**Kick-off: floor-standing arc-welding robot**

Metal fabricators want a six-axis arc-welding robot that they can run and repair themselves. A stopped cell costs them more than a spare part, and their fitters have ordinary hand tools. We plan 1,000 a year, at a works cost of about 15,000 dollars each, without control cabinet and welding source.

What it must do:
- Carry 5 kg at the tool face, torch included, and reach 1,444 mm from the upright axis to the wrist centre.
- Swing through at least 300 degrees, to serve fixtures on both sides.
- Move the three arm axes at 100 degrees/s or more, and the wrist axes at 250.
- Return to a taught point within 0.1 mm.
- Pass its wrist, and the 400 mm behind it, along a slot 140 mm wide and open at the top.
- Carry a 7.5 kg wire feeder, a 15 kg S 300 reel and a 400 A torch. Welding current must stay out of the arm's metal.
- Bring twelve signals and air at 8 bar to the upper arm.

What it must fit:
- Tool face to ISO 9409-1-40-4-M6.
- Our present cabinet: six servo drives, 24 V brakes, RS-422 link.
- A floor area of at most 850 x 600 mm for its foot.
- A 400 kg hoist, for the robot with its foot and welding gear.

What the owner needs:
- Running into the end of travel at full speed may spend a cheap part, but no casting or gear.
- With the drives off, a fitter must free one axis without the others dropping.
- Anything in the base that needs changing comes out with the robot bolted down.
- Spatter and grinding dust are everywhere.

We are a machine builder with castings from a foundry and our own machining. We hob gears, but cannot grind their flanks, and we have no bevel gear generator.

**Design reasoning**

**What the arm has to hold**

The worst pose is the lower arm leaning 70 degrees forward with the forearm stretched out. With the shoulder 150 mm ahead of the upright axis, a 600 mm lower arm, and a forearm 720 long and 120 up, the wrist centre stands 150 + 600 sin 70° + √(720² + 120²) = 1,444 mm out. I estimate the gravity torque at the shoulder there at 340 N m, and at the elbow at up to 111 N m.

**Keeping the elbow drive off the elbow**

A motor on the elbow is the simplest layout. But a servo of this size weighs 5.85 kg, which alone adds 5.85 × 9.81 × 0.564 = 32 N m at the shoulder, before its gearbox. I put the elbow drive beside the shoulder instead. A 180 mm crank and a parallel bar move the forearm.

The bar pays for this when the arm folds. At 70 degrees from square its lever shrinks to 180 cos 70° = 62 mm, so the peak torque of 960 N m puts 15.6 kN into it, and the brake, which holds 9 × 118.5 = 1,067 N m, up to 17.3 kN. Its upper pin is therefore 35 mm thick, 30 in the bearing, in tempered 42CrMo4.

**Three equal gear trains, cut in our own shop**

Bought low-play reducers would meet the repeatability. Three of them would also take a large share of the cost aim, and the owner could only exchange them whole. I choose two spur stages in oil, the same on all three arm axes: 12 to 158 teeth of module 1, then 12 to 108 of module 2, together 118.5 to 1.

A 4.5 N m motor then gives 4.5 × 118.5 × 0.9 = 480 N m, and twice that at its peak. At 2,400 rpm the joint turns at 122 degrees/s, and I rate it at 120. The output wheel is 35 mm wide and carries 960 / 0.108 = 8.9 kN at its teeth.

We cannot grind flanks, so play has to be adjustable. Each pinion shaft runs in two eccentric bushes, turned from outside by dials; one tick moves the pinion 0.017 mm. Each motor slides into mesh before it is tightened. A fitter can reset the gears without opening the box.

All three trains sit in one grey-iron frame. Sand casting suits 1,000 a year, and each gearbox's face and bearing seats are machined in one set-up. The swing wheel is bolted to the base and its gearbox walks round it. The wheel's 38 mm bore takes the harness.

**Springs instead of a counterweight**

The shoulder motor could hold 340 N m alone, but that leaves only 140 N m of its rated torque for acceleration. A counterweight giving 220 N m from 300 mm behind the shoulder would weigh about 75 kg, which is more than the hoist's margin of about 50 kg. Two tension springs of 4.4 N/mm do it with a few kilograms. At 70 degrees each pulls 50 + 4.4 × 135, or about 640 N, on a lever of 170 mm, 220 N m for the pair.

**A wrist that fits the slot**

Motors in the wrist would save shafts and belts, but they are 196 mm long, and one lying along the tilt axis does not fit the 140 mm slot. I hang motors 5 and 6 behind the elbow, where they also balance the forearm, and run two shafts through a 100 × 90 mm tube. Belts of 18 to 48 teeth, spur gears of 12 to 42 and bevels of 12 to 48 give 37.3 to 1. Axis 4 has the same ratio from a belt and a 12 to 168 pair. The wrist is 116 mm wide.

The cabinet limits roll and bend to 18 N m rated, for the belts' sake, and turn to 8 N m, for the mitres' sake. So 5 kg may sit at most 18 / 49 = 0.37 m from the bend axis, a little less with the hand's own weight, and 8 / 49 = 0.16 m off the flange's axis. Torque about the flange's axis also loads the bend drive, so the two distances together must stay within 0.37 m.

Elbow housing, roll cover and wrist fork are cast in aluminium, since they ride at the end of the lower arm. The lower arm, crank, bar and base are ductile iron.

**Ends of travel**

The shoulder and elbow meet polyurethane blocks of 45 × 30 × 30 mm. The swing is harder: I estimate 160 J at full reach and speed. A block of 38 cm³ takes an estimated 59 J, so the swing would need about 103 cm³, and there is no room for that between the lug and the ±170 degree range.

So a soft S355 pin, tapering from 24 to 16 mm, stands in a well of the base and bends. It is 75 mm long with its 80 mm flange, drops clear above the floor plate and comes out through the base's rear window.

**Cables, brakes and welding current**

The harness lies in a one-metre loop round the swing axis, rises through the hollow wheel and climbs inside the lower arm. Signals and a 4 mm bore air line run with it. The wrist motors' leads turn in a plastic bush on the roll axis.

Each brake has its own guarded button on the rear plate, 30 mm apart in two groups of three. One common button would be cheaper, but the whole arm would drop.

Welding hoses stay outside, where they can be changed. A 12 mm laminate disc insulates the torch, and shoulder bushes insulate the feeder. A moulded cover keeps spatter off the reel.

**Bought parts**

Motors with brake and resolver, bearings, seals, belts, the collision guard, the torch and the feeder are bought. Main shafts run in tapered roller bearings, preloaded by shims.

**Building and servicing it**

The frame lies upside down for the swing gears, then the base is bolted to their wheel. Lower arm and crank go between the frame's side drums, and the side gears are fitted after them. The upper arm and wrist are built on the bench and pinned on; bar and springs follow. The harness goes in while the base is open on a stand, then come the rear plate, floor plate, oil and welding gear.

In service the rear plate lifts aside on a loop of its leads. Behind it is a 249 × 111 mm window, and the 240 × 94 mm tray with board and battery passes through it.

**Check against the brief**

- Payload 5 kg: met on torque, 340 of 480 N m at the shoulder by estimate, within the wrist distances above. Motor heat is to be tested.
- Reach: met, 1,444 mm.
- Swing: met by the arm, 340 degrees. Whether the outside hoses follow to both ends is to be tested.
- Speed: met for each axis alone, 120 degrees/s, and 280 of the wrist motors' 3,000 × 6 / 37.3 = 482. Moved together, shoulder and elbow share one motor's speed, as do axes 5 and 6.
- Return within 0.1 mm: missed where the load reverses. Play of 0.02 to 0.04 mm at a 108 mm pitch radius becomes 0.3 to 0.5 mm at full reach. Where gravity keeps the teeth on one flank, it is to be tested. This is the price of hobbed gears. Before release each output wheel needs a narrow second rim of teeth, sprung against the first, to take up the play at its pinion. The model doesn't have it: its preload has to be worked out, and it costs room and drive torque. The first stage still leaves up to 0.04 / 79 / 9 × 1,444 = 0.08 mm, and the bend axis's bevel gears 0.07 / 38.4 × 85 = 0.15 mm at the tool face, so taught points must also be approached from one side; whether that holds 0.1 mm is to be tested.
- 140 mm slot: met, 116 mm wide at the wrist and 100 at the tube, over the 400 mm behind it.
- Feeder, reel and torch: fitted; their sheet brackets are to be tested in motion. The torch hose allows less turn than the bare wrist's ±300 degrees.
- Current kept out of the arm: insulated at torch and feeder, and by the plastic reel; to be tested.
- Signals and 8 bar air: lines fitted; the air line is to be pressure-tested.
- Tool face and cabinet: met, ISO 9409-1-40-4-M6, six servos, 24 V brakes, RS-422.
- Floor area: met, with a plate of 750 × 540 mm.
- Hoist: met, about 350 kg with a full reel, and a few more for cables, hoses and oil.
- End of travel: missed on axes 4 and 5. Axis 5 has no stop of its own: past 115 degrees the hand strikes the fork. Axis 6 has no stop either; it strikes nothing in the wrist, but it winds up the torch hose even before its range ends, so the cabinet must limit it to a turn still to be found with the hose. Before release axis 5 needs a polyurethane block at each end of its tilt, sized for full speed; hand and fork are only 1.2 mm apart at 115 degrees, so the blocks cost some tilt. The model doesn't have them: 5 kg at 0.37 m brings ½ × 5 × (0.37 × 4.89)² = 8.2 J, and a stop within 4 degrees, about 40 mm from the bend axis, turns that alone into a peak of 2 × 8.2 / 0.07 / 0.04 = 5.9 kN. Blocks, wrist bearings and the 14 mm shaft ends have to be sized for it together. Axis 4 has a stop pin, but the same 8.2 J on its 2 mm sleeve makes about 2 × 8.2 / 0.002 = 8.2 kN, enough to crush the edge of its 11 mm deep seat in the aluminium housing. It needs a thicker buffer and a deeper seat. Axes 1 to 3 are to be tested. The drive's own peak, 960 / 0.108 = 8.9 kN, already brings the swing pin close to yield, so its stem must first be sized with a margin.
- Freeing one axis: met, as each button feeds its own brake alone. That axis still sinks under its load, so it must be slung first.
- Service while bolted down: met for battery, board and stop pin; missed for the harness, which is laid in from below with the floor plate off. Before release it needs plugs behind the rear window, slim enough to pass one by one, beside the other leads, through the 32 mm hole in the guide plate over the wheel, so that it can be changed from above; laying its loop through the window has to be tried. The model doesn't have these plugs.
- Repair with hand tools: met for setting gears and changing motors, with hex keys and a pin spanner; missed for pressed bearings and shrunk gears. For these we must supply pullers or ready-built spares.
- Spatter and dust: seals and covers fitted; to be tested.
- Cost: not costed, which has to be done before release. Hobbed gears, one train for three axes and sand castings serve it. The bevel teeth work against it: without a generator we mill them, at an estimated 50 to 160 minutes a gear, six gears or 5 to 16 hours a robot.

design.py (build123d, millimetres) builds the pieces and their assembly, and ends with product, the parts list, where each made piece names the folder of its shop programs. Its other words: bodies: what moves as one, the first standing still; joins: how the copies of a body hold; joints: a tree, each at 0 in the pose drawn; loops: pins that close a linkage; couples: gears, screws, belts and cables; springs: their two ends; cables: drawn only; order: each copy with the way it comes from, and how far; show: about six seconds of the product at work; stands: false if it is held, hung or bolted down; mounted: what a wall, door or bench holds; yearly: how many are made in a year; spec: the ratings, loads, sizes and flows of such a product; turn: leaves its place by turning; drives: what moves each axis; tools: tool points with their payload; harnesses: wires and cables with their ends, holds and runs, cut to length; tolerances: datums, sizes and fits that matter, by piece. Part 1 of 5:

FILE: design.py
"""Six-axis arc welding robot with a parallel-bar elbow: 5 kg payload, 1,444 mm reach.

Each link is built in its zero pose: x forward, y to the robot's left, z up.
"""
import math
from collections import defaultdict, namedtuple
from functools import cache

from build123d import *


# ---------------------------------------------------------------- axes
SHOULDER_X, SHOULDER_Z = 150, 475
ARM = 600                     # shoulder to elbow
TUBE_Z = 120                  # elbow to the tube's centre line
FOREARM = 720                 # elbow to wrist centre
FLANGE_X = 85                 # wrist centre to tool flange
CRANK = 180                   # short sides of the parallelogram
POSE = {"swing": 90, "shoulder": -19, "elbow": 13, "roll": 0, "bend": 45, "turn": 0}
# The elbow counts against the lower arm. Axes 1 to 4 meet buffered stops just past these ranges.
RANGE = {"swing": (-170, 170), "shoulder": (-70, 70), "elbow": (-65, 70), "roll": (-150, 150), "bend": (-115, 115), "turn": (-300, 300)}

PLAN, SIDE, END = Plane.XY, Plane.XZ, Plane.YZ      # heights count up, to the right, and forward
LEFT, RIGHT = -1, 1                                 # on SIDE
BOTH = (LEFT, RIGHT)
CENTRE = [(0, 0)]

STOCK = 3                     # machining allowance on castings
DRAFT = 1.5
LEAD_IN = 0.5                 # chamfer at the mouth of each seat
TIGHT, SLIP = 0.03, 0.04      # a shaft's oversize in a press fit, and its undersize in a sliding one
PITCH = {3: 0.5, 4: 0.7, 5: 0.8, 6: 1, 8: 1.25, 10: 1.5, 12: 1.5, 16: 2}      # M12 is the oil plugs' fine thread
CLEAR = {3: 3.4, 4: 4.5, 5: 5.5, 6: 6.6, 8: 9, 10: 11, 12: 13, 16: 18}
SHIM = 0.5                    # nominal; picked at assembly to preload each pair of tapered bearings
CORD, GLAND_WIDE, GLAND_DEEP = 2, 3, 1.5
K_FACTOR = 0.43               # sheet is bent to a radius of 1.25 thicknesses


def polar(radius, angle, about=(0, 0)):
    return about[0] + radius * math.cos(math.radians(angle)), about[1] + radius * math.sin(math.radians(angle))


def ring(radius, count, start=0):
    return [polar(radius, start + 360 * k / count) for k in range(count)]


def grid(x, y, about=(0, 0)):
    return [(about[0] + i * x, about[1] + j * y) for i, j in ((1, 1), (-1, 1), (-1, -1), (1, -1))]


def discs(spots, radius):
    """An outline is the band round some discs (x, y, radius)."""
    return [(x, y, radius) for x, y in spots]


def oblong(x0, x1, y0, y1, radius):
    return discs(grid((x1 - x0) / 2 - radius, (y1 - y0) / 2 - radius, ((x0 + x1) / 2, (y0 + y1) / 2)), radius)


def grown(outline, by):
    return [(x, y, r + by) for x, y, r in outline]


def bearing_of(a, b):
    return math.degrees(math.atan2(b[1] - a[1], b[0] - a[0]))


def corner_angle(a, b, opposite):
    return math.degrees(math.acos((a * a + b * b - opposite * opposite) / (2 * a * b)))


# ---------------------------------------------------------------- gears
Spur = namedtuple("Spur", "module teeth shift z0 z1 backlash")
Bevel = namedtuple("Bevel", "module teeth mate width")
# Only the teeth of the large wheels are hardened, by induction, so that the tempered bodies stay round. Journals and bores are then ground
# with the gear held by its pitch circle, which leaves 0.03 mm of run-out. The flanks stay as hobbed instead of ground
# At its standard centres a main mesh has 0.08 mm of backlash, which is 0.11 mm of centre distance. It is set by its eccentric bushes, or by
# sliding the motor, until its tightest place keeps 0.02 mm: room for gears that are 20 K warmer than their case.
# A bevel mesh has 0.07 mm, which covers the quench; each bevel gear has a shim of its own.
BACKLASH, FINE_BACKLASH, BEVEL_BACKLASH = 0.04, 0.025, 0.035      # off each tooth
OUTPUT_TEETH, SHAFT_TEETH = Spur(2, 108, -0.4, 108, 143, BACKLASH), Spur(2, 12, 0.4, 106, 144, BACKLASH)      # flanks: 1,050 MPa rated, 1,480 MPa at the peak
MIDDLE_TEETH, MOTOR_TEETH = Spur(1, 158, -0.4, 145, 160, BACKLASH), Spur(1, 12, 0.4, 144, 162, BACKLASH)
ROLL_TEETH, ROLL_PINION_TEETH = Spur(1, 168, -0.4, -46, -32, FINE_BACKLASH), Spur(1, 12, 0.4, -50, -31, FINE_BACKLASH)
WRIST_TEETH, LONG_SHAFT_TEETH = Spur(0.8, 42, -0.4, -112, -102, FINE_BACKLASH), Spur(0.8, 12, 0.4, 607, 619, FINE_BACKLASH)
BEVEL_WHEEL, BEVEL_PINION, MITRE = Bevel(1.6, 48, 12, 7), Bevel(1.6, 12, 48, 7), Bevel(1.5, 20, 20, 5.5)
SMALL_PULLEY, LARGE_PULLEY, BELT_PITCH = 18, 48, 3
MAIN_RATIO = OUTPUT_TEETH.teeth / SHAFT_TEETH.teeth * MIDDLE_TEETH.teeth / MOTOR_TEETH.teeth


def centres(a, b):
    return a.module * (a.teeth + b.teeth) / 2


# An eccentric bush is a cup round a pinion's bearing, with a stub through the wall. The dial on the stub turns it from outside, and the
# dial's screws then clamp the wall between them. Back, floor and seat are the heights of the cup's back and of the wall's two faces
# behind the bearing. One tick moves the pinion by 0.017 mm; both dials of a shaft are set to the same tick
Eccentric = namedtuple("Eccentric", "bore wide relief relief_deep d stub back floor seat dial dial_t screw screws")
RELIEF_D, RELIEF = 34, 2.5      # room behind a 32004 for its cone and cage
MAIN_BUSH = Eccentric(42, 15, RELIEF_D, RELIEF, 48, 32, 6 - SHIM, 6, 12, 42, 4, 5, [polar(10, a) for a in (90, 215, 325)])
ROLL_BUSH = Eccentric(26, 8, 20, 0.8, 32, 22, 2.5, 2.5, 7, 30, 3, 4, ring(6.5, 2, 90))
BUSH_THROW, DIAL_STEP, DIAL_SWEEP = 0.1, 10, 60
TICK_WIDE, TICK_DEEP, ZERO_PIN = 1, 0.7, 6      # swing and elbow are zeroed by a pin through two holes, the wrist's axes by engraved lines


# ---------------------------------------------------------------- motors
Motor = namedtuple("Motor", "length body cap cap_length ear ear_at spigot rotor shaft screw feet power signal")
LARGE = Motor(138, 50, 52, 24, 24, 80, 60, 50, 20, 8, grid(*polar(60, 62)), (78, -12), (78, 15))
SMALL = Motor(190, 33, 34, 32, 18, 52, 40, 30, 8, 5, grid(*polar(42, 49)), (51, -8), (43, 13.5))
MOTOR_FLANGE, LID, LID_THREADS = 10, 6, [(14, 0), (-14, 0)]

# ---------------------------------------------------------------- the three main gearboxes
# Heights on a gearbox's plane count along its output shaft, from the robot's middle.
MIDDLE = (centres(OUTPUT_TEETH, SHAFT_TEETH), 0)
FIRST_STAGE = centres(MIDDLE_TEETH, MOTOR_TEETH)
SIDE_MOTOR = (MIDDLE[0] + FIRST_STAGE, 0)
SWING_MOTOR_R, SWING_MOTOR_BEARING = 150, 155      # left of the middle, so that the parallel bar passes beside it
SWING_ANGLE = -corner_angle(MIDDLE[0], SWING_MOTOR_R, FIRST_STAGE)
SWING_MOTOR = polar(SWING_MOTOR_R, SWING_ANGLE)
SWING_Z = 68
SWING_TURN = SWING_MOTOR_BEARING - SWING_ANGLE
SWING_BOX = Plane((0, 0, SWING_Z), (*polar(1, SWING_TURN), 0), (0, 0, 1))
SWING_EAR = 180 - SWING_TURN      # the motor's connection box points back
SIDE_BOX = {s: Plane((SHOULDER_X, 0, SHOULDER_Z), (-1, 0, -1), (0, -s, 0)) for s in BOTH}
SHAFT_END, SEAL_AT, DRUM_IN, SPLIT, CEILING, ROOF, MOTOR_PAD, HUB_OUT = 60, 76, 92, 140, 163, 171, 190, 207
SWING_SPLIT, SWING_TOP, TOP_SEAL_AT = 88, 203, 192
MAIN_BEARINGS, MIDDLE_BEARINGS = (88, 168), (91, 163)
MIDDLE_ENDS = MIDDLE_BEARINGS[0], MIDDLE_BEARINGS[1] + MAIN_BUSH.wide
DIAL_SEATS = MIDDLE_ENDS[0] - MAIN_BUSH.seat, MIDDLE_ENDS[1] + MAIN_BUSH.seat
MIDDLE_SEAT, DIAL_INDEX, DIAL_RIM = [(MIDDLE[0], -BUSH_THROW)], [(MIDDLE[0] + 24.5, 0)], 196
BASE_JOURNAL, BASE_CUP, BASE_SEAL, BASE_BEARING_AT = 90, 125, 110, 85      # the lower swing bearing is a 32918
MOTOR_BORE = LARGE.spigot + 0.6                  # the motor is slid into mesh before its screws are tightened
DRUM = [(0, 0, 143), (*MIDDLE, 102), (*SIDE_MOTOR, 70)]
DRUM_ROOM = [(0, 0, 115), (*MIDDLE, 86), (*SIDE_MOTOR, 34)]
SWING_CASE = [(0, 0, 143), (*MIDDLE, 104), (*SWING_MOTOR, 70)]
SWING_ROOM = [(0, 0, 122), (*MIDDLE, 85), (*SWING_MOTOR, 40)]
DRUM_SEAL, SWING_SEAL, MOTOR_SEAL_R = grown(DRUM_ROOM, 3.5), grown(SWING_ROOM, 2.8), 36
# Each room is cored with a ledge round its mouth, which is milled back to leave a true 4 mm land inside the O-ring's groove
LEDGE, DRUM_MOUTH, SWING_MOUTH = 6, grown(DRUM_SEAL, -5.5), grown(SWING_SEAL, -5.5)
DRUM_SCREWS = [*(polar(127, a) for a in range(90, 271, 45)), (92, 107.5), (92, -107.5), (200, 66), (200, -66), (265, 0)]
DRUM_DOWELS = [polar(130, 157.5), polar(130, -157.5)]
SWING_SCREWS = [*(polar(133, a) for a in range(75, 256, 45)), polar(95, 60, MIDDLE), polar(95, 0, MIDDLE), polar(57, -50, SWING_MOTOR), (65, -138)]
SWING_DOWELS = [polar(133, 188), polar(95, 30, MIDDLE)]
COVER_SEAT = 154              # under the heads of the cover screws
COVER_PADS = ring(66, 3, 60)  # M8 threads for extra equipment
OIL_PLUGS, PLUG_SEAT = [polar(98, 112.5), polar(98, -112.5)], ROOF + 4      # the upper one fills and breathes, the lower one gives the level
SWING_PLUG, SWING_DRAIN = [polar(60, 0, MIDDLE)], [(165, 25)]      # filled until the middle wheel is just covered
DRUM_DRAINS, DRAIN_AT = [(122, 302), (-122, 302)], -53             # from a cast flat behind, into the bottom of each sump
NIPPLE_R, NIPPLE_Z = 63.3, SWING_Z + TOP_SEAL_AT - 2               # greases the upper swing bearing, which stands over the oil
STOP_AT, STOP_SEAT, STOP_TOP = [(-108, 0)], 124, 141               # the swing cover's lug meets a sleeved pin at 170.4 degrees
# The pin is the part that gives: it holds the drive's peak, and in a crash at full speed its soft, tapered stem bends in a well of the base,
# before lug or casting yield. It is screwed on from below, and a bent one is changed through the tail's window
STOP_D, STOP_ROOT_D, STOP_ROOT, STOP_FOOT = 16, 24, 86, 78
STOP_FLANGE_D, STOP_FLANGE_T, STOP_PILOT, STOP_SCREWS = 80, 12, 3, ring(31, 4, 45)
STOP_WELL, STOP_RIM, SWING_LUG_T = 44, 120, 14
SWING_ZERO, ZERO_POST = [(154, 0)], 132
# A buffer has 1,250 mm2 and 38 cm3, and gives 2.7 kN/mm. At full speed the shoulder's takes 59 J in 4.3 degrees (22% of its height), the
# elbow's 37 J in 3.4 or 4.9 degrees (18%), and the links are free that far; the drives' peak torque puts 9 to 13 MPa on it
BUFFER_LONG, BUFFER_WIDE, BUFFER_HIGH, BUFFER_FLOOR = 45, 30, 30, 6
BUFFER_R, BUFFER_AT, STOP_LUG, LUG_OUT = 89, 75, (14, 56), 88
# Where each buffer's face lies, and the way it is pushed. The lower arm's lug meets the first pair 2 degrees past the shoulder's range,
# the crank the second pair 0.3 degrees past the elbow's
SHOULDER_STOPS = [(polar(BUFFER_R, angle), angle + way * 90) for lug, way in zip(STOP_LUG, (1, -1)) for angle in [225 - lug + way * (RANGE["shoulder"][1] + 2)]]
ELBOW_STOPS = [(polar(42, push, polar(reach, push + 90)), push) for reach, push in ((88, 38.2), (-59, -26.1))]
# M6 through holes hold the castings on the mill's plate, and are then shut by sealed set screws
ROOF_HOLES, COVER_HOLES = [(90, 35), (90, -35), (-73, 28), (-168, -62)], [polar(95, 100), polar(95, 215), (175, -10)]
DRUM_HOLES = [(185, 0), (-94, 0), (0, 94), (0, -94)]
ROOF_CLAMPS, ROOF_BOSS = [(-73, 78), (-73, -78)], SWING_Z + ROOF + 8
FRAME_EARTH = [polar(55, 120)]
SYNC_SHELF = Plane((SHOULDER_X, 76, SHOULDER_Z), (0, -1, 0), (polar(1, 62)[0], 0, polar(1, 62)[1])).offset(124)      # carries the shoulder's zero mark
SYNC_SCREWS = [(0, 11), (0, -11)]
GUIDE_SCREWS = [polar(54, a) for a in (180, 245, 310)]

# ---------------------------------------------------------------- base
FLOOR_PLATE, FLOOR_T = oblong(-470, 280, -270, 270, 6), 20
ANCHORS = grid(345, 240, (-95, 0))
BASE_R, BASE_RIM, BASE_WALL, BASE_HUB = 218, 88, 10, 131
TAIL_X, TAIL_Y, TAIL_TOP, TAIL_SLOPE = -371, 178, 212, 50
FEET, FOOT_T = [(240, 0), (-195, 197), (-195, -197)], 30
TAIL = Plane((-320, 0, 112.5), (0, -1, 0), (-math.sin(math.radians(TAIL_SLOPE)), 0, math.cos(math.radians(TAIL_SLOPE))))
TAIL_PLATE, TAIL_SCREWS = oblong(-148, 148, -74, 74, 8), [*grid(137, 60), (137, 0), (-137, 0)]
TAIL_WINDOW = oblong(-125, 125, -56, 56, 12)
POWER_SOCKET, SIGNAL_SOCKET, USER_INLETS = (-62, 0), (85, 0), [(28, 20), (28, -20)]
# One release button for each brake: axes 1 to 3 on the left, the wrist's on the right, too far apart for one finger to press two
BUTTON_ROW, BUTTON_PITCH, BUTTON_GROUP, BUTTON_STROKE = 42, 30, 75, 2
BRAKE_BUTTONS = [(s * BUTTON_GROUP + k * BUTTON_PITCH, BUTTON_ROW) for s in BOTH for k in (-1, 0, 1)]
SUPPRESSOR_AT, SUPPRESSOR_TAB = (13, BUTTON_ROW), 2
# The tray's and the battery's screws stand under the tail's window, and the tray comes out through it with board and battery
TRAY_Z, TRAY_SCREWS = 12, [(-334, y) for y in (-88, 0, 88)]
BOARD, BOARD_AT, BOARD_T, STANDOFF = (150, 76), (-288, -42), 1.6, 12
BOARD_HOLES = [*grid(70, 33), (0, 33), (0, -33)]
BATTERY_AT = (-306, 78)
BASE_CLAMP = (-190, 0, 45)
CLAMPS = TRUNK_D, ARM_BUNDLE_D, BRANCH_D, PAIR_D, MOTOR_LEAD_D = 24, 18, 14, 12, 9      # bores of the harness's clamps
BASE_HOLES, BASE_FLATS = ring(135, 6, 30), 109.5      # M8 in cast flats; they hold it on the mill, and are then shut by set screws
PANEL_T, GASKET_T, GASKET_FREE = 4, 1.5, 2
EARTH_SCREW = [(-200, 110)]
HOSE_FOOT = [(-440, 30), (-440, -50)]

# ---------------------------------------------------------------- lower arm, bar and springs
ARM_HALF, ARM_WALL, ARM_FRONT, ARM_BACK, HUB_R, HUB_HALF = 50, 7, 55, -39, 105, 57
HUB_BOLTS, HUB_PILOT = ring(20, 6), 22
# Three pins alone carry the brakes' 1,070 N m. Wheel and hub are bolted together on the bench, and a long reamer is run through both
# from the hollow shaft, between the bolts' heads, to bring their holes into line; the pair is marked and stays together
HUB_DOWELS = ring(25.5, 3, 30)
# Twelve M10 of 32 kN at least hold the swing wheel: 1,600 N m by friction, and 5,000 N m of tilt before its face gapes. The dowels only clock it
BASE_BOLTS, BASE_DOWELS = ring(36, 12), ring(26, 2, 15)
ARM_CLAMPS = [(8, 230), (8, 400)]
ARM_EARTH, ARM_EARTH_SEAT = [(24, 234)], ARM_BACK + 1
ARM_PAD, ARM_SCREWS = [(-24, 425)], [(5, 288), (5, 306)]      # fixing points for the user's cables, on the left side
BAR_TROUGH = -28              # the back wall gives way to the bar while the elbow's buffers work
ELBOW_ZERO = (34, -30)        # from the elbow
FRAME_CLAMP = (45, 370)
BAR_AT, FORK_HALF = 20, 21    # the bar lies right of the middle
# Each pin is pressed into one cheek, and its sleeve into the other and onto the pin. At the peak of 15.6 kN the lever's pin bears
# 138 MPa at its step, 325 with the fillet's notch
BarJoint = namedtuple("BarJoint", "bore outside wide sphere clip clip_t eye hole tight")
CRANK_JOINT, LEVER_JOINT = BarJoint(20, 35, 12, 29, 37, 1.5, 24, 24, TIGHT), BarJoint(30, 47, 18, 40.7, 49.5, 1.75, 31, 35, 0.05)
RING_PROUD, EYE_LIP, PIN_FILLET = 2, 4, 0.6
SPRING_AT, SPRING_PIN_Z, LUG_IN = 110, 645, 117
# 4.4 N/mm; 50 N upright and 640 N at 70 degrees, where the pair gives 220 N m and the hooks bear 580 MPa, under 0.4 of the wire's strength
SPRING_D, SPRING_WIRE, SPRING_COILS = 48, 6.5, 58
HOOK_R = (SPRING_D - SPRING_WIRE) / 2
SPRING_FREE = SPRING_COILS * SPRING_WIRE + 4 * HOOK_R
ELBOW_AT = polar(ARM, 90 - POSE["shoulder"], (SHOULDER_X, SHOULDER_Z))
SPRING_SPAN = math.dist((SHOULDER_X, SPRING_PIN_Z), ELBOW_AT)
SPRING_LENGTH = SPRING_SPAN + 2 * HOOK_R

# ---------------------------------------------------------------- upper arm; heights on ROLL count forward from the elbow
ROLL = Plane((0, 0, TUBE_Z), (0, 1, 0), (1, 0, 0))
CHEEK_IN, CHEEK_OUT, ELBOW_BOSS = 54, 68, 80
ELBOW_SCREWS = ring(20, 3, 90)
HOUSING_FRONT, HOUSING_BACK, COVER_BACK, ROLL_PAD = 168, -50, -68, 16
ROLL_PINION_ANGLE = 145
ROLL_PINION = polar(centres(ROLL_TEETH, ROLL_PINION_TEETH), ROLL_PINION_ANGLE)
ROLL_BUSH_AT = [polar(BUSH_THROW, ROLL_PINION_ANGLE - 90, ROLL_PINION)]      # round the bearing next to the teeth
ROLL_PINION_END = HOUSING_BACK - ROLL_BUSH.wide
ROLL_MOTOR = polar(90.4, 245, ROLL_PINION)      # for a belt of 282
ROLL_CASE = [(0, 0, 104), (*ROLL_PINION, 48), (*ROLL_MOTOR, 50)]
ROLL_SCREWS = [*(polar(96.5, a) for a in range(-90, 91, 45)), polar(40, 130, ROLL_PINION), polar(42, 180, ROLL_MOTOR), polar(42, 265, ROLL_MOTOR)]
ROLL_DOWELS = [polar(96.5, 22), polar(40, 160, ROLL_PINION)]
ROLL_BEARINGS, THIN_SEAT = (-24, 148), 99.99      # K7 and k5 leave the thin C3 bearings 0.02 mm of their clearance
ROLL_STOP_R, ROLL_STOP_ANGLE, ROLL_STOP_END = 62, -30, -38      # a sleeved pin in a groove of the roll wheel stops it at 153 degrees
ROLL_STOP = [polar(ROLL_STOP_R, ROLL_STOP_ANGLE)]
BELT_CAP_D, BELT_CAP_EARS = 49, ring(31, 2, 90)      # the roll belt comes out through this cap's bore
BELT_CAP_SCREWS = [polar(y, ROLL_PINION_ANGLE + 90, ROLL_PINION) for _, y in BELT_CAP_EARS]
MOTOR_SLIDE = 1.5             # the small motors slide on M4 screws to tension their belts
SIDE_PADS, PAD_OUT = [(0, TUBE_Z), (133, TUBE_Z)], 72
TOP_PADS, TRAY_UNDER = [(-38, 24), (-38, -24)], 231
TUBE_D, TUBE_BORE, TUBE_START, TUBE_END, WRIST_FACE = 100, 90, 176, 592, 603
BEVEL_AT = 22                 # the two bevel pinions lie this far each side of the middle
BEVEL_SHAFTS = [(BEVEL_AT, 0), (-BEVEL_AT, 0)]
LONG_SHAFTS = [polar(s * centres(WRIST_TEETH, LONG_SHAFT_TEETH), 103.5, (s * BEVEL_AT, 0)) for s in (1, -1)]
WRIST_MOTORS = [polar(s * 37.7, 133, at) for s, at in zip((1, -1), LONG_SHAFTS)]      # for belts of 180
BOX_FRONT, BOX_FLOOR, BOX_BACK, PLATE_BACK = -72, -82, -99, -107
BOX_BOLTS = [polar(54.5, a) for a in (-12, 28, 168, 208)]
WRIST_FEET = [(x + u, y + v) for x, y in WRIST_MOTORS for u, v in SMALL.feet]
BOX = [(0, 0, 61), *discs(WRIST_FEET, 6)]
WRIST_SCREWS = grid(10, 40)
WRIST_DOWELS = ring(38, 2, 130)      # they place the wrist, whose gears mesh across this joint
LEVER_CLAMPS = {LEFT: [(-120, 10), (-232, 10)], RIGHT: [(-145, 9)]}
LOBE_CLAMP = (-30, -164, TUBE_Z + ROLL_MOTOR[1])
LEVER_EARTH = [(-80, -28)]

# ---------------------------------------------------------------- wrist, about its centre
WRIST_R, WRIST_HALF, SLOT_HALF, BODY_HALF, BODY_R, NOSE_R, NOSE_END = 48.5, 54, 25.5, 24, 25.5, 21, 69
FORK_FACE = WRIST_FACE - FOREARM
PINION_BEARINGS = (-98, -54)
# Both bevel wheels are shrunk onto their keyed shafts, and the bend shaft into the centre body. Each seat holds 60 N m without its key,
# against 48 under the brake, so none has play
STUB_D = 14
STUB, STUB_BORE = STUB_D + TIGHT, STUB_D + 0.01
CAP_SCREWS = ring(44.2, 4, 45)
FLANGE_THREADS, FLANGE_PIN = ring(20, 4, 45), [(0, 20)]      # ISO 9409-1-40-4-M6

# ---------------------------------------------------------------- welding equipment
ADAPTER_T, GUARD_LENGTH, GUARD_SCREWS, HOLDER_SCREWS = 12, 66, ring(31, 4), ring(13, 3, 90)
TORCH_LEAN, TORCH_KNEE, TORCH_OUT, NECK_BEND = 21, 45, 68, 28
GUARD_DOWELS, HOLDER_DOWELS = ring(31, 2, 22.5), [polar(15, 30), polar(15, 150)]
TORCH_SEAT = Pos(0, TORCH_KNEE, 0) * Rot(TORCH_LEAN, 0, 0) * Pos(0, TORCH_OUT, 0)      # from the guard's face
TORCH_CLAMP, TORCH_SHANK, TORCH_INDEX = (30, 48), 30, -19.5
FEEDER_FRONT, FEEDER_BACK, FEEDER_HALF, FEEDER_HIGH, FEEDER_Y = -65, -385, 94, 192, 4
FEEDER_FEET = grid(110, 70, (-225, FEEDER_Y))
EURO_SOCKET = (32, 64)        # on the feeder's front, from its foot
SUPPLY_HOSES, LINER = (16, 28), 7      # control cable; current, gas and water; wire conduit
HOSE_DROPS, GLAND_DOWN, WIRE_INLET = [(-470, 84), (-415, 46)], -25, (70, 70)
CARRIER_Y, BRACKET_T, HEAVY_T = 108, 5, 6
INSULATOR_D, INSULATOR_T = 12, 3      # shoulder bushes over and under the tray keep the feeder off the robot's metal
FEEDER_Z = TRAY_UNDER + BRACKET_T + INSULATOR_T
SPOOL_AT, SPOOL_YAW, SPOOL_KNEE, SPOOL_POST, GUIDE_Z, GUIDE_Y = (185, 620), 9, 138, (85, 128), 825, 296
COVER_R, COVER_DEEP, COVER_T, SPOOL_STANDOFF = 180, 111, 3, 22


# ================================================================ shapes
def band(outline):
    """The wire round an outline's discs: arcs and their common tangents."""
    def reach(disc, a):
        return disc[0] * math.cos(a) + disc[1] * math.sin(a) + disc[2]
    round_trip = [max(outline, key=lambda disc: reach(disc, math.radians(a / 2 + 0.1))) for a in range(720)]
    used = [disc for disc, before in zip(round_trip, round_trip[-1:] + round_trip) if disc != before]
    if not used:
        x, y, r = round_trip[0]
        return Wire([Edge.make_circle(r, Plane((x, y, 0), (1, 0, 0), (0, 0, 1)))])
    pairs = list(zip(used, used[1:] + used[:1]))
    normals = [bearing_of(a, b) - math.degrees(math.acos((a[2] - b[2]) / math.dist(a[:2], b[:2]))) for a, b in pairs]
    edges = []
    for (a, b), start, end in zip(pairs, normals[-1:] + normals, normals):
        middle = start + (end - start) % 360 / 2
        edges.append(Edge.make_three_point_arc(*(polar(a[2], angle, a) for angle in (start, middle, end))))
        edges.append(Edge.make_line(polar(a[2], end, a), polar(b[2], end, b)))
    return Wire(edges)


def prism(plane, outline, z0, z1):
    wire = band(outline) if len(outline[0]) == 3 else Wire.make_polygon(outline)
    return plane.location * Solid.extrude(Face(Pos(0, 0, z0) * wire), (0, 0, z1 - z0))


def lofted(plane, levels, edge=0, both=False):
    """A body through (height, outline) levels; its last rim, or both rims, rounded to edge."""
    solid = Solid.make_loft([Pos(0, 0, z) * band(outline) for z, outline in levels], ruled=True)
    rims = [levels[-1][0], *([levels[0][0]] if both else [])]
    if edge:
        solid = solid.fillet(edge, [e for e in solid.edges() if any(abs((e @ 0.5).Z - z) < 1e-4 for z in rims)])
    return plane.location * solid


def boss(plane, outline, z0, z1, edge=0, draft=DRAFT):
    """A cast boss or hollow: the outline at z0, drawn in toward z1."""
    return lofted(plane, [(z0, outline), (z1, grown(outline, -abs(z1 - z0) * math.tan(math.radians(draft))))], edge)


def drill_flats(plane, spots, d, z, outward):
    """Cast hollows whose floors at z give a drill a square start on a sloping skin."""
    return [boss(plane, discs([at], d / 2), z, z + outward * 12, draft=-5) for at in spots]


def twin(plane, outline, half, edge=0):
    """A cast body that is drawn in both ways from its parting."""
    small = grown(outline, -half * math.tan(math.radians(DRAFT)))
    return lofted(plane, [(-half, small), (0, outline), (half, small)], edge, both=True)


def rod(plane, d, z0, z1, at=(0, 0)):
    return plane.location * Pos(*at, min(z0, z1)) * Solid.make_cylinder(d / 2, abs(z1 - z0))


def spun(points, plane=PLAN, at=(0, 0)):
    """A half section of (radius, height) points, revolved."""
    return plane.location * Pos(*at) * Solid.revolve(Face(Wire.make_polygon([(r, 0, z) for r, z in points])), 360, Axis.Z)


def stepped(outside, inside=None, edge=0.4):
    """Half section of a turned piece. Each side runs height, diameter, height, ... upward; outer corners are chamfered."""
    def walk(side):
        return [(d / 2, z) for k, d in enumerate(side[1::2]) for z in (side[2 * k], side[2 * k + 2])]
    points = [Vector(p) for p in walk(outside) + walk(inside or (outside[0], 0, outside[-1]))[::-1]]
    section = []
    for a, b, c in zip(points[-1:] + points, points, points[1:] + points[:1]):
        if edge and b.X > 0 and (b - a).cross(c - b).Z > 0 and min((b - a).length, (c - b).length) > 2 * edge:
            section += [b + (a - b).normalized() * edge, b + (c - b).normalized() * edge]
        else:
            section.append(b)
    return [(p.X, p.Y) for p in section]


# ---------------------------------------------------------------- machined features
# Each goes from its mouth at z0 to its floor at z1, at spots on a plane.
Cut = namedtuple("Cut", "kind plane spots d z0 z1")


def feature(kind):
    return lambda plane, spots, d, z0, z1: Cut(kind, plane, spots, d, z0, z1)


drilled, reamed, tapped, sunk, recess, seat = map(feature, ("drill", "ream", "tap", "sink", "recess", "seat"))


def journal(d):
    """A bearing's seat on its shaft: the middle of m5, or of k5 for the thin bearings of 80."""
    return d + (0.01 if d < 50 or d == 80 else 0.02)


def housed(plane, spots, d, z0, z1):
    """A bearing's seat in its housing, at the middle of N7."""
    return seat(plane, spots, d - (0.015 if d < 50 else 0.03), z0, z1)


def bushed(plane, spots, bush, z0, z1):
    """The seat of an eccentric bush whose bearing ends at z1, and the way for its stub."""
    way = math.copysign(1, z1 - z0)
    floor = z1 + way * bush.floor
    return [seat(plane, spots, bush.d, z0, floor), seat(plane, spots, bush.stub, floor, z1 + way * (bush.seat + bush.dial_t + 0.3))]


def engraved(plane, lines, z, outward):
    """Straight lines, each from one point to another, in a face at z."""
    return Cut("line", plane, [end for line in lines for end in line], TICK_WIDE, z + outward * TICK_DEEP, z - outward * TICK_DEEP)


def arc_slot(plane, radius, start, end, width, z0, z1):
    return Cut("arc", plane, [polar(radius, angle) for angle in (start, (start + end) / 2, end)], width, z0, z1)


def pocket(plane, outline, z0, z1):
    return Cut("pocket", plane, outline, 0, z0, z1)


def gland(plane, line, z, outward):
    """The groove along a line for an O-ring of 2 mm cord: 25% squeeze, 70% full."""
    return Cut("gland", plane, grown(line, GLAND_WIDE / 2), GLAND_WIDE, z, z - outward * GLAND_DEEP)


def faced(plane, outline, z, outward):
    return Cut("face", plane, outline, 0, z + outward * (STOCK + 1), z)


def cutters(cut):
    if cut.kind in ("pocket", "face"):
        return [prism(cut.plane, cut.spots, cut.z0, cut.z1)]
    if cut.kind in ("rim", "gland"):      # a strip of width d inside the outline
        return [prism(cut.plane, cut.spots, cut.z0, cut.z1).cut(prism(cut.plane, grown(cut.spots, -cut.d), cut.z0, cut.z1))]
    if cut.kind == "line":
        return [prism(cut.plane, discs(ends, cut.d / 2), cut.z0, cut.z1) for ends in zip(cut.spots[::2], cut.spots[1::2])]
    if cut.kind == "arc":
        rim = Wire([Edge.make_three_point_arc(*cut.spots)]).offset_2d(cut.d / 2)
        return [cut.plane.location * Solid.extrude(Face(Pos(0, 0, cut.z0) * rim), (0, 0, cut.z1 - cut.z0))]
    r, depth, way = cut.d / 2, abs(cut.z1 - cut.z0), math.copysign(1, cut.z1 - cut.z0)
    if cut.kind == "tap":
        core = r - PITCH[cut.d] / 2
        wall = [(r, 0), (r, depth), (core, depth), (core, depth + 2 * PITCH[cut.d])]
    elif cut.kind == "sink":
        head, shank = 1.14 * cut.d, CLEAR[cut.d] / 2
        wall = [(head, 0), (shank, head - shank), (shank, depth)]
    elif cut.kind == "ream":
        wall = [(r, 0), (r, depth), (r - 0.1, depth), (r - 0.1, depth + 1)]
    elif cut.kind == "seat":
        wall = [(r + LEAD_IN, 0), (r, LEAD_IN), (r, depth)]
    else:
        wall = [(r, 0), (r, depth)]
    point = 0 if cut.kind in ("recess", "seat", "groove") else wall[-1][0] * math.tan(math.radians(20))
    section = [(x, cut.z0 + way * z) for x, z in [(0, 0), *wall, (0, wall[-1][1] + point)]]
    return [spun(section, cut.plane, at) for at in cut.spots]


def remove(*solids):
    add(list(solids), mode=Mode.SUBTRACT)


def machine(cuts):
    if cuts:
        remove(*(cutter for cut in cuts for cutter in cutters(cut)))


def machined(blank, cuts=()):
    with BuildPart() as part:
        add(blank)
        machine(cuts)
    return part.part


def turned(section, cuts=(), teeth=None, keyway=None):
    with BuildPart() as part:
        with BuildSketch(Plane.XZ):
            Polygon(*section, align=None)
        revolve(axis=Axis.Z)
        machine(cuts)
        if keyway:
            remove(prism(PLAN, grid(keyway.to / 2, keyway.w / 2, (keyway.to / 2, 0)), keyway.z0, keyway.z1))
        if teeth:
            remove(*(spur_gaps(teeth) if isinstance(teeth, Spur) else bevel_gaps(teeth)))
    return part.part


# ---------------------------------------------------------------- keys to DIN 6885: width, height, length, depth in the shaft
Key = namedtuple("Key", "w h length sunk form", defaults="A")      # form A has round ends; form B has square ones, and bears all along
Keyway = namedtuple("Keyway", "w to z0 z1")
KEYS = {"Key 3x8": Key(3, 3, 8, 1.8), "Key 3x12": Key(3, 3, 12, 1.8, "B"), "Key 5x25": Key(5, 5, 25, 3, "B"), "Key 5x50": Key(5, 5, 50, 3, "B"),
        "Key 6x18": Key(6, 6, 18, 3.5), "Key 8x14": Key(8, 5, 14, 3)}


def keyseat(name, d, z):
    key = KEYS[name]
    run = (key.length - key.w * (key.form == "A")) / 2
    return pocket(END, discs([(0, z - run), (0, z + run)], key.w / 2), d / 2 + 0.5, d / 2 - key.sunk)


def keyway(name, d, z0, z1):
    key = KEYS[name]
    return Keyway(key.w, d / 2 + key.h - key.sunk + 0.2, z0, z1)


# ---------------------------------------------------------------- teeth
def tip_d(gear):
    return gear.module * (gear.teeth + 2 + 2 * gear.shift)


def half_tooth(radius, teeth, shift, backlash):
    """Half the angle of a 20 degree involute tooth of module 1 at a radius."""
    alpha = math.radians(20)
    roll = math.acos(min(1, teeth / 2 * math.cos(alpha) / radius))
    thick = math.pi / 2 + 2 * shift * math.tan(alpha) - backlash
    return math.degrees(thick / teeth + math.tan(alpha) - alpha - math.tan(roll) + roll)


def spur_flank(gear, k, side):
    """One flank of a tooth: its root, and the foot, middle and tip of its curve. Tooth 0 stands on +x."""
    root, tip = gear.teeth / 2 + gear.shift - 1.25, gear.teeth / 2 + gear.shift + 1.05
    foot = max(root, gear.teeth / 2 * math.cos(math.radians(20)))
    return [polar(r * gear.module, 360 * k / gear.teeth + side * half_tooth(r, gear.teeth, gear.shift, gear.backlash / gear.module)) for r in (root, foot, (foot + tip) / 2, tip)]


def spur_gaps(gear):
    """All that the hob takes away."""
    edges = []
    for k in range(gear.teeth):
        up, down = spur_flank(gear, k, -1), spur_flank(gear, k, 1)
        edges += [Edge.make_three_point_arc(*up[1:]), Edge.make_line(up[3], down[3]), Edge.make_three_point_arc(*down[:0:-1])]
        corners = [down[1], down[0], *spur_flank(gear, k + 1, -1)[:2]]
        edges += [Edge.make_line(a, b) for a, b in zip(corners, corners[1:]) if a != b]
    waste = Face(band([(0, 0, tip_d(gear) / 2 + 2 * gear.module)]), [Wire(edges)])
    return [Pos(0, 0, gear.z0) * Solid.extrude(waste, (0, 0, gear.z1 - gear.z0))]


def cone_of(gear):
    """Pitch angle and cone distance of a bevel gear. Its apex is the origin; the teeth are stub teeth."""
    return math.degrees(math.atan2(gear.teeth, gear.mate)), gear.module * math.hypot(gear.teeth, gear.mate) / 2


def on_cone(gear, modules, toe=False):
    """(radius, height) of a point so many modules over the pitch cone, at the heel or the toe."""
    angle, length = cone_of(gear)
    z, r = polar(modules * gear.module, angle + 90, polar(length, angle))
    scale = 1 - gear.width / length if toe else 1
    return r * scale, z * scale


def bevel_flank(gear, steps):
    """One flank of the gap that lies on +x, at the heel: the root, and points along the involute up to the tip."""
    teeth = gear.teeth / math.cos(math.radians(cone_of(gear)[0]))
    foot, flank = max(-0.9, teeth / 2 * (math.cos(math.radians(20)) - 1)), []
    for height in (-1.05, *(foot + (0.95 - foot) * (k / steps) ** 1.5 for k in range(steps + 1))):
        up, across = polar(teeth / 2 + height, 180 / teeth - half_tooth(teeth / 2 + height, teeth, 0, BEVEL_BACKLASH / gear.module))
        r, z = on_cone(gear, up - teeth / 2)
        flank.append(Vector(r, across * gear.module, z))
    return flank


def gap_start(gear):
    """Where a gap begins, as a share of the cone distance; on a steep cone it runs out through the front face."""
    angle, length = cone_of(gear)
    return 0.95 - gear.width / length if angle > 60 else 0.98 * on_cone(gear, 0.8, toe=True)[1] / on_cone(gear, -1.05)[1]


def bevel_gaps(gear):
    def section(scale):
        r, z = on_cone(gear, 1.3)
        left = [p * scale for p in bevel_flank(gear, 6)]
        right, peak = [Vector(p.X, -p.Y, p.Z) for p in left], Vector(r, 0, z) * scale
        lines = [left[:2], right[:2], (left[0], right[0]), (left[-1], peak), (right[-1], peak)]
        return Wire([Edge.make_spline(left[1:]), Edge.make_spline(right[1:]), *(Edge.make_line(*ends) for ends in lines)])
    gap = Solid.make_loft([section(gap_start(gear)), section(1.02)], ruled=True)
    return [Rot(0, 0, 360 * k / gear.teeth) * gap for k in range(gear.teeth)]


def pulley_d(teeth):
    return round(teeth * BELT_PITCH / math.pi - 0.76, 1)      # 3MGT


def pulley_grooves(teeth, z0, z1):
    r = pulley_d(teeth) / 2
    return [prism(PLAN, discs([polar(r - 0.2, 360 * k / teeth), polar(r + 1, 360 * k / teeth)], 1), z0, z1) for k in range(teeth)]


# ---------------------------------------------------------------- sheet metal
# A flat outline of corners, its holes (x, y, d) and windows, and bends (from, to, angle) that each lift what lies to their left.
Sheet = namedtuple("Sheet", "t corners holes windows bends radius", defaults=((), (), 4))


def bend_radius(t):
    return 1.25 * t


def bend_width(t, angle):
    return math.radians(abs(angle)) * (bend_radius(t) + K_FACTOR * t)


def setback(t, angle):
    """How much shorter each leg is in the flat than to the corner of the sheet's underside."""
    return (bend_radius(t) + t * (angle > 0)) * math.tan(math.radians(abs(angle) / 2)) - bend_width(t, angle) / 2


def holes(spots, d):
    return [(x, y, d) for x, y in spots]


def blank(sheet):
    if len(sheet.corners[0]) == 3:
        rim = band(sheet.corners)
    else:
        face = Face(Wire.make_polygon(sheet.corners))
        rim = face.fillet_2d(sheet.radius, face.vertices()).outer_wire()
    pierced = Face(rim, [band([(x, y, d / 2)]) for x, y, d in sheet.holes])
    return pierced.cut(*(Face(band(window)) for window in sheet.windows)).face() if sheet.windows else pierced


def folded(sheet):
    flat, flanges = blank(sheet), []
    for start, end, angle in sheet.bends:
        a, b, width = Vector(start), Vector(end), bend_width(sheet.t, angle)
        along, up = (b - a).normalized(), Vector(0, 0, sheet.t)
        half = Vector(0, 0, width / 2).cross(along)
        zone = Face(Wire.make_polygon([a - along - half, b + along - half, b + along + half, a - along + half]))
        leg, flat = sorted(flat.cut(zone).faces(), key=lambda face: face.distance_to(a + half))
        axis = Axis(a - half + Vector(0, 0, sheet.t + bend_radius(sheet.t) if angle > 0 else -bend_radius(sheet.t)), along * math.copysign(1, angle))
        flanges.append(Solid.revolve(Face(Wire.make_polygon([a - half, b - half, b - half + up, a - half + up])), abs(angle), axis))
        flanges.append(Solid.extrude(leg, up).translate(half * -2).rotate(axis, abs(angle)))
    with BuildPart() as part:
        extrude(flat, sheet.t, dir=(0, 0, 1))
        for flange in flanges:
            add(flange)
    return part.part


# ================================================================ base
FLOOR_SHEET = Sheet(FLOOR_T, FLOOR_PLATE, holes(ANCHORS, 22))
FLOOR_CUTS = [tapped(PLAN, FEET, 16, FLOOR_T, -5)]


def make_floor_plate():
    return machined(folded(FLOOR_SHEET), FLOOR_CUTS)


def clamp_height(d):
    return d / 2 + 10


def base_body(wall):
    """The drum and its wedge-shaped tail; with a wall, the room under them."""
    low, knee = -STOCK - bool(wall), 45 - wall / 2
    top_x = TAIL_X + (TAIL_TOP - 45) / math.tan(math.radians(TAIL_SLOPE))
    drum = boss(PLAN, grown([(0, 0, BASE_R + 1), *discs([(-200, 135), (-200, -135)], 40)], -wall), low, BASE_RIM - wall, 8 - wall / 3)
    crown = spun([(0, 70 - wall), (200, 70 - wall), (200, BASE_RIM - wall - 1), (125, 116 - wall), (0, 122 - wall)])
    tail = lofted(PLAN, [(low, oblong(TAIL_X - 1 + wall, -100, wall - TAIL_Y - 2, TAIL_Y + 2 - wall, 12)),
                         (knee, oblong(TAIL_X + 0.5 + wall, -102, wall - TAIL_Y, TAIL_Y - wall, 12)),
                         (TAIL_TOP - wall, oblong(top_x + wall / 2, -110, wall - TAIL_Y + 5, TAIL_Y - 5 - wall, 12))])
    sweep_room = spun([(0, 60), (216 + wall, 60), (272 + wall, 220), (0, 220)])
    return [drum, crown, tail.cut(sweep_room)]


@cache
def base_room():
    return boss(PLAN, oblong(-262, -190, -150, 150, 10), 0, BASE_RIM - BASE_WALL - 0.5, 4).fuse(*base_body(BASE_WALL))


def tail_window():
    return boss(TAIL, TAIL_WINDOW, -18, -GASKET_T)


@cache
def base_casting():
    with BuildPart() as part:
        for body in base_body(0):
            add(body)
        add(boss(PLAN, [(*FEET[0], 24), (195, 0, 40)], -STOCK, FOOT_T + 1.5, 3))
        add(boss(PLAN, [*discs(FEET[1:], 22), *discs(grid(150, 180, (-203, 0)), 14)], -STOCK, FOOT_T + 1.5, 3))
        for angle in (0, 78, 108, -78, -108):
            rib = Plane((0, 0, 0), (*polar(1, angle), 0), (0, 0, 1))
            add(lofted(rib, [(80, oblong(100, 214, -6, 6, 4)), (94, oblong(101, 212, -5.5, 5.5, 4)), (123, oblong(102, 128, -4, 4, 3))]))
        add(boss(TAIL, grown(TAIL_PLATE, 6.2), -6, -GASKET_T, draft=52))
        add(Pos(0, 0, BASE_RIM - 3) * Solid.make_torus(BASE_R - 10, 7))             # bead round the crown
        add(boss(PLAN, discs(SWING_ZERO, 8.5), 98, ZERO_POST, 2))
        remove(base_room().cut(boss(PLAN, discs(STOP_AT, STOP_FLANGE_D / 2 + 2), 114, STOP_FOOT - STOCK, 3)))      # leaves the swing stop's boss
        add(boss(PLAN, discs(CENTRE, 62), 114, BASE_HUB + STOCK))
        add(boss(PLAN, discs(CENTRE, 60), 114, 97, 3))
        add(boss(PLAN, discs(STOP_AT, STOP_WELL / 2 + 9), 106, STOP_RIM))           # rim of the swing stop's well
        add(boss(PLAN, [(*STOP_AT[0], 18), (-60, 0, 12)], 114, 96, 3))
        for angle in (45, 135, 225, 315):                                           # ribs under the crown
            rib = Plane((0, 0, 0), (*polar(1, angle), 0), (0, 0, 1))
            add(lofted(rib, [(55, oblong(75, 211, -4, 4, 3)), (82, oblong(62, 212, -4.7, 4.7, 3)), (112, oblong(48, 122, -5.5, 5.5, 3))]))
        for x, y in TRAY_SCREWS:
            add(boss(PLAN, [(x, y, 10), (TAIL_X + 15, y, 13)], -STOCK, TRAY_Z - 2))
            add(boss(PLAN, [(x, y, 8)], TRAY_Z - 3, TRAY_Z + 1.5))
        add([boss(PLAN, discs([at], 11), 86, 63) for at in (BASE_CLAMP[:2], *EARTH_SCREW)])
        add([boss(PLAN, discs([at], 11), BASE_FLATS - 2, BASE_FLATS - BASE_WALL, draft=10) for at in BASE_HOLES])
        remove(tail_window(), *drill_flats(PLAN, BASE_HOLES, 12, BASE_FLATS, 1))
    return part.part


BASE_CLAMP_SEAT = BASE_CLAMP[2] + clamp_height(TRUNK_D)
STOP_THREADS = [(STOP_AT[0][0] + x, STOP_AT[0][1] + y) for x, y in STOP_SCREWS]
BASE_UNDER = [faced(PLAN, [(0, 0, 226), (*FEET[0], 30), *oblong(-385, -150, -232, 232, 20)], 0, -1),
              recess(PLAN, CENTRE, 92, 96, 100), recess(PLAN, [BASE_CLAMP[:2], *EARTH_SCREW], 24, 62, BASE_CLAMP_SEAT),
              tapped(PLAN, [BASE_CLAMP[:2]], 6, BASE_CLAMP_SEAT, BASE_CLAMP_SEAT + 10), tapped(PLAN, EARTH_SCREW, 5, BASE_CLAMP_SEAT, BASE_CLAMP_SEAT + 11),
              recess(PLAN, STOP_AT, STOP_FLANGE_D + 5, STOP_FOOT - STOCK, STOP_FOOT), seat(PLAN, STOP_AT, STOP_WELL, STOP_FOOT, STOP_RIM + 1),
              tapped(PLAN, STOP_THREADS, 8, STOP_FOOT, STOP_FOOT + 21)]
BASE_OVER = [faced(PLAN, discs(CENTRE, 64), BASE_HUB, 1), seat(PLAN, CENTRE, journal(BASE_JOURNAL) + SLIP, BASE_HUB, SWING_Z + SHAFT_END), recess(PLAN, CENTRE, 38, 128, 99),
             drilled(PLAN, BASE_BOLTS, CLEAR[10], 128, 99), reamed(PLAN, BASE_DOWELS, 6, 128, 120.5), reamed(PLAN, SWING_ZERO, ZERO_PIN, ZERO_POST, ZERO_POST - 10),
             recess(PLAN, FEET, 32, FOOT_T + 2, FOOT_T), recess(PLAN, FEET, CLEAR[16], FOOT_T, -0.5), recess(PLAN, TRAY_SCREWS, 17, TRAY_Z + 2, TRAY_Z)]

BASE_DRILLED = [tapped(PLAN, BASE_HOLES, 8, BASE_FLATS, BASE_FLATS - BASE_WALL - 3), tapped(TAIL, TAIL_SCREWS, 5, -GASKET_T, -14), tapped(PLAN, TRAY_SCREWS, 5, -STOCK, TRAY_Z + 4)]


def make_base():
    return machined(base_casting(), BASE_UNDER + BASE_OVER + BASE_DRILLED)


STOP_UNDER = STOP_FOOT - STOP_FLANGE_T
STOP_PIN = stepped((STOP_UNDER, STOP_FLANGE_D, STOP_FOOT, STOP_WELL - 0.1, STOP_FOOT + STOP_PILOT))[:-2]
STOP_PIN += [(STOP_ROOT_D / 2 + 4, STOP_FOOT + STOP_PILOT), (STOP_ROOT_D / 2, STOP_ROOT), (STOP_D / 2, STOP_SEAT),      # the stem flares into its pilot
             (STOP_D / 2, STOP_TOP - 1), (STOP_D / 2 - 1, STOP_TOP), (0, STOP_TOP), (0, STOP_UNDER)]
STOP_PIN_CUTS = [drilled(PLAN, STOP_SCREWS, CLEAR[8], STOP_UNDER, STOP_FOOT + 1)]


def make_swing_stop_pin():
    return turned(STOP_PIN, STOP_PIN_CUTS)


POWER_SCREWS, SIGNAL_SCREWS = grid(41.5, 16, POWER_SOCKET), grid(14, 14, SIGNAL_SOCKET)
CONNECTOR_SHEET = Sheet(PANEL_T, TAIL_PLATE, [*holes(TAIL_SCREWS, CLEAR[5]), (*SIGNAL_SOCKET, 21)], [discs(grid(30, 14, POWER_SOCKET), 4)])
CONNECTOR_CUTS = [tapped(PLAN, [*POWER_SCREWS, *SIGNAL_SCREWS, SUPPRESSOR_AT], 4, PANEL_T, -2), tapped(PLAN, USER_INLETS, 12, PANEL_T, -4), tapped(PLAN, BRAKE_BUTTONS, 16, PANEL_T, -4)]


def make_connector_plate():
    return machined(folded(CONNECTOR_SHEET), CONNECTOR_CUTS)


GASKET_SHEET = Sheet(GASKET_FREE, TAIL_PLATE, holes(TAIL_SCREWS, 6), [TAIL_WINDOW])


def make_connector_gasket():
    return folded(GASKET_SHEET)


BOARD_POSTS = [(BOARD_AT[0] + y, BOARD_AT[1] - x) for x, y in BOARD_HOLES]
BATTERY_SCREWS = [(BATTERY_AT[0], BATTERY_AT[1] + y) for y in (-36, 36)]
TRAY_SHEET = Sheet(PANEL_T, oblong(-342, -248, -120, 120, 6), holes(TRAY_SCREWS, CLEAR[5]) + holes(BOARD_POSTS, 4.2))
TRAY_CUTS = [tapped(PLAN, BATTERY_SCREWS, 4, PANEL_T, -2)]


def make_board_tray():
    return machined(folded(TRAY_SHEET), TRAY_CUTS)


def make_measurement_board():
    with BuildPart() as part:
        with BuildSketch():
            Rectangle(*BOARD)
            with Locations(*BOARD_HOLES):
                Circle(1.6, mode=Mode.SUBTRACT)
        extrude(amount=BOARD_T)
    return part.part


HOSE_POST_X, HOSE_POST_TOP, HOSE_CLAMPS = -392, 235, (-34, 14)
HOSE_BEND = HOSE_POST_X - setback(HEAVY_T, 90)
HOSE_END = HOSE_BEND + HOSE_POST_TOP - setback(HEAVY_T, 90)
HOSE_SHEET = Sheet(HEAVY_T, [(-458, -65), (HOSE_END, -65), (HOSE_END, 45), (-458, 45)], holes(HOSE_FOOT, CLEAR[8]),
                   bends=[((HOSE_BEND, 45), (HOSE_BEND, -65), 90)], radius=10)
HOSE_CUTS = [tapped(END, [(y, HOSE_POST_TOP - 20) for y in HOSE_CLAMPS], 6, HOSE_POST_X, HOSE_POST_X - 8)]
FLOOR_CUTS.append(tapped(PLAN, HOSE_FOOT, 8, FLOOR_T, -3))


def make_hose_post():
    return machined(folded(HOSE_SHEET), HOSE_CUTS)


# ================================================================ turning frame
def motor_flange(motor, at=(0, 0), angle=0):
    return [(*at, motor.body + 0.5), *discs(motor_feet(motor, at, angle), motor.screw + 1)]


def motor_feet(motor, at, angle=0):
    return [polar(math.hypot(*foot), bearing_of((0, 0), foot) + angle, at) for foot in motor.feet]


def stop_block(face, push, corners):
    """The outline of the cast block that a buffer stands on; its corners count from the buffer's seat, along the push and across it."""
    return discs([polar(v, push + 90, polar(BUFFER_HIGH + 3.7 + u, push, face)) for u, v in corners], 4)


def buffer_seats(plane, stops, z):
    return [Plane(plane.location * Pos(*face, z) * Rot(0, 0, push) * Pos(BUFFER_HIGH, 0, 0) * Rot(0, -90, 0)) for face, push in stops]


SWING_FLANGE = motor_flange(LARGE, SWING_MOTOR, SWING_EAR)
SPRING_PIN = [(SHOULDER_X, SPRING_PIN_Z)]
INNER_BOSS, BOSS_TOP, CARRIER_STOP = {LEFT: 76, RIGHT: 61}, 106, 64
SHOULDER_BUFFERS = buffer_seats(SIDE_BOX[LEFT], SHOULDER_STOPS, BUFFER_AT)


@cache
def frame_casting():
    with BuildPart() as part:
        add(lofted(PLAN, [(166, oblong(-60, 126, -112, 112, 92)), (235, oblong(-58, 146, -134, 134, 62)), (375, oblong(-30, 205, -137, 137, 30))]))
        remove(prism(END, discs([(46, 274), (-46, 274), (70, 345), (-70, 345), (70, 420), (-70, 420)], 24), -100, 260))
        add(boss(SWING_BOX, SWING_CASE, SWING_SPLIT - STOCK, ROOF, 12))
        add(boss(SWING_BOX, grown(SWING_FLANGE, 2), 140, MOTOR_PAD + STOCK))
        add(boss(SWING_BOX, discs([MIDDLE], 32), 165, MOTOR_PAD + STOCK - 0.5))
        add(boss(SWING_BOX, discs(SWING_PLUG, 13), 165, PLUG_SEAT + 2))
        add([boss(PLAN, discs([at], 8), ROOF_BOSS - 12, ROOF_BOSS) for at in ROOF_CLAMPS])
        add(boss(SWING_BOX, discs(CENTRE, 64), 160, SWING_TOP + STOCK))
        for s, box in SIDE_BOX.items():
            add(boss(box, DRUM, SPLIT + STOCK, DRUM_IN, 14))
            add(boss(box, discs(CENTRE, 64 if s == LEFT else 78), DRUM_IN + 2, INNER_BOSS[s], 4, draft=8))
            add(boss(box, discs([MIDDLE], 34), DRUM_IN + 2, DIAL_SEATS[0] - 2, 4, draft=8))
            add(boss(box, discs(DIAL_INDEX, 2.5), DIAL_SEATS[0] - 1, DIAL_SEATS[0] - 4, draft=20))
            add(boss(SIDE, [(*SPRING_PIN[0], 14), (SHOULDER_X, 605, 15)], s * (SPLIT - 1), s * LUG_IN))
            add(boss(SIDE, [*discs(grid(26, 12, SPRING_PIN[0]), 5), (SHOULDER_X, 598, 36)], s * (SPLIT + 2), s * (SPLIT - 5)))      # pad for the lifting eye
            remove(boss(box, DRUM_ROOM, SPLIT - LEDGE, DRUM_IN + 9, 4), boss(box, grown(DRUM_MOUTH, -STOCK), SPLIT + STOCK, SPLIT - LEDGE - 1))
            add(boss(box, discs(CENTRE, 62), 99, BOSS_TOP, draft=20))
            add(boss(box, discs([MIDDLE], 33), 99, BOSS_TOP, draft=20))
            remove(rod(box, 82, 55, 110))
        for (face, push), out in zip(SHOULDER_STOPS, (-1, 1)):      # each block runs from the bearing's boss to the drum's rim
            corners = [(0, -30 * out), (0, 24 * out), (18, 14 * out), (18, -56 * out)]
            add(boss(SIDE_BOX[LEFT], stop_block(face, push, corners), DRUM_IN + 2, BUFFER_AT - BUFFER_WIDE / 2 + 1, 2))
        add(prism(SYNC_SHELF, oblong(-20, 9, -20, 20, 4), -12, 0))
        remove(*drill_flats(END, DRUM_DRAINS, 17, DRAIN_AT, -1))
        remove(boss(SWING_BOX, SWING_ROOM, SWING_SPLIT + LEDGE, CEILING, 5), boss(SWING_BOX, grown(SWING_MOUTH, -STOCK), SWING_SPLIT - STOCK, SWING_SPLIT + LEDGE + 1),
               rod(SWING_BOX, 82, 160, 210), rod(SWING_BOX, LARGE.spigot - 2 * STOCK, 160, MOTOR_PAD + 6, SWING_MOTOR))
    return part.part


def drum_cuts(s):
    box = SIDE_BOX[s]
    return [faced(box, [*grown(DRUM, 2), (*polar(SPRING_PIN_Z - SHOULDER_Z, -s * 135), 36)], SPLIT, 1), pocket(box, DRUM_MOUTH, SPLIT, SPLIT - LEDGE - 1),
            housed(box, CENTRE, 100, BOSS_TOP, MAIN_BEARINGS[0]), seat(box, CENTRE, 90, MAIN_BEARINGS[0], max(INNER_BOSS[s] - 1, CARRIER_STOP)),
            *[recess(box, CENTRE, 85, CARRIER_STOP, INNER_BOSS[s] - 1)] * (s == RIGHT),
            *bushed(box, MIDDLE_SEAT, MAIN_BUSH, BOSS_TOP, MIDDLE_ENDS[0]), Cut("groove", box, MIDDLE_SEAT, MAIN_BUSH.dial + 1, DIAL_SEATS[0], DIAL_SEATS[0] - 3),
            tapped(box, DRUM_SCREWS, 8, SPLIT, SPLIT - 19), reamed(box, DRUM_DOWELS, 6, SPLIT, SPLIT - 8),
            reamed(SIDE, SPRING_PIN, 12, s * SPLIT, s * (LUG_IN - 1))]


FRAME_UNDER = [faced(SWING_BOX, grown(SWING_CASE, 2), SWING_SPLIT, -1), pocket(SWING_BOX, SWING_MOUTH, SWING_SPLIT, SWING_SPLIT + LEDGE + 1),
               housed(SWING_BOX, CENTRE, 100, CEILING, MAIN_BEARINGS[1] + 20), seat(SWING_BOX, CENTRE, 90, MAIN_BEARINGS[1] + 20, SWING_TOP + 4),
               *bushed(SWING_BOX, MIDDLE_SEAT, MAIN_BUSH, CEILING, MIDDLE_ENDS[1]),
               tapped(SWING_BOX, SWING_SCREWS, 8, SWING_SPLIT, SWING_SPLIT + 22), reamed(SWING_BOX, SWING_DOWELS, 6, SWING_SPLIT, SWING_SPLIT + 8)]
FRAME_OVER = [faced(SWING_BOX, discs(CENTRE, 64), SWING_TOP, 1), tapped(PLAN, GUIDE_SCREWS + FRAME_EARTH, 5, SWING_Z + SWING_TOP, SWING_Z + SWING_TOP - 10),
              faced(SWING_BOX, [*grown(SWING_FLANGE, 3), (*MIDDLE, 33)], MOTOR_PAD, 1), seat(SWING_BOX, [SWING_MOTOR], MOTOR_BORE, MOTOR_PAD, CEILING - 1),
              tapped(SWING_BOX, motor_feet(LARGE, SWING_MOTOR, SWING_EAR), 8, MOTOR_PAD, MOTOR_PAD - 13), gland(SWING_BOX, discs([SWING_MOTOR], MOTOR_SEAL_R), MOTOR_PAD, 1),
              recess(SWING_BOX, SWING_PLUG, 20, PLUG_SEAT + 2, PLUG_SEAT), tapped(SWING_BOX, SWING_PLUG, 12, PLUG_SEAT, CEILING - 4),
              drilled(SWING_BOX, DIAL_INDEX, 4, MOTOR_PAD, MOTOR_PAD - 0.5)]
FRAME_SIDES = [*drum_cuts(LEFT), faced(SIDE, oblong(-60, 36, 150, 240, 4), LEFT * SPLIT, LEFT), *drum_cuts(RIGHT)]
FRAME_DRILLED = [tapped(PLAN, ROOF_HOLES, 6, 251, SWING_Z + CEILING - 2), *(tapped(SIDE_BOX[LEFT], DRUM_HOLES, 6, s * (DRUM_IN + 9), s * (DRUM_IN - 2)) for s in BOTH),
                 tapped(PLAN, ROOF_CLAMPS, 6, ROOF_BOSS, ROOF_BOSS - 8), *(tapped(plane, CENTRE, 6, 1, -12) for plane in SHOULDER_BUFFERS),
                 tapped(SYNC_SHELF, SYNC_SCREWS, 4, 0, -8), drilled(END, DRUM_DRAINS, 10.5, DRAIN_AT, 0), tapped(END, DRUM_DRAINS, 12, DRAIN_AT, DRAIN_AT + 13),
                 drilled(END, [(0, NIPPLE_Z)], 3, NIPPLE_R + 2, 43), tapped(END, [(0, NIPPLE_Z)], 6, NIPPLE_R + 2, NIPPLE_R - 7)]


def make_frame():
    return machined(frame_casting(), FRAME_DRILLED + FRAME_UNDER + FRAME_OVER + FRAME_SIDES)
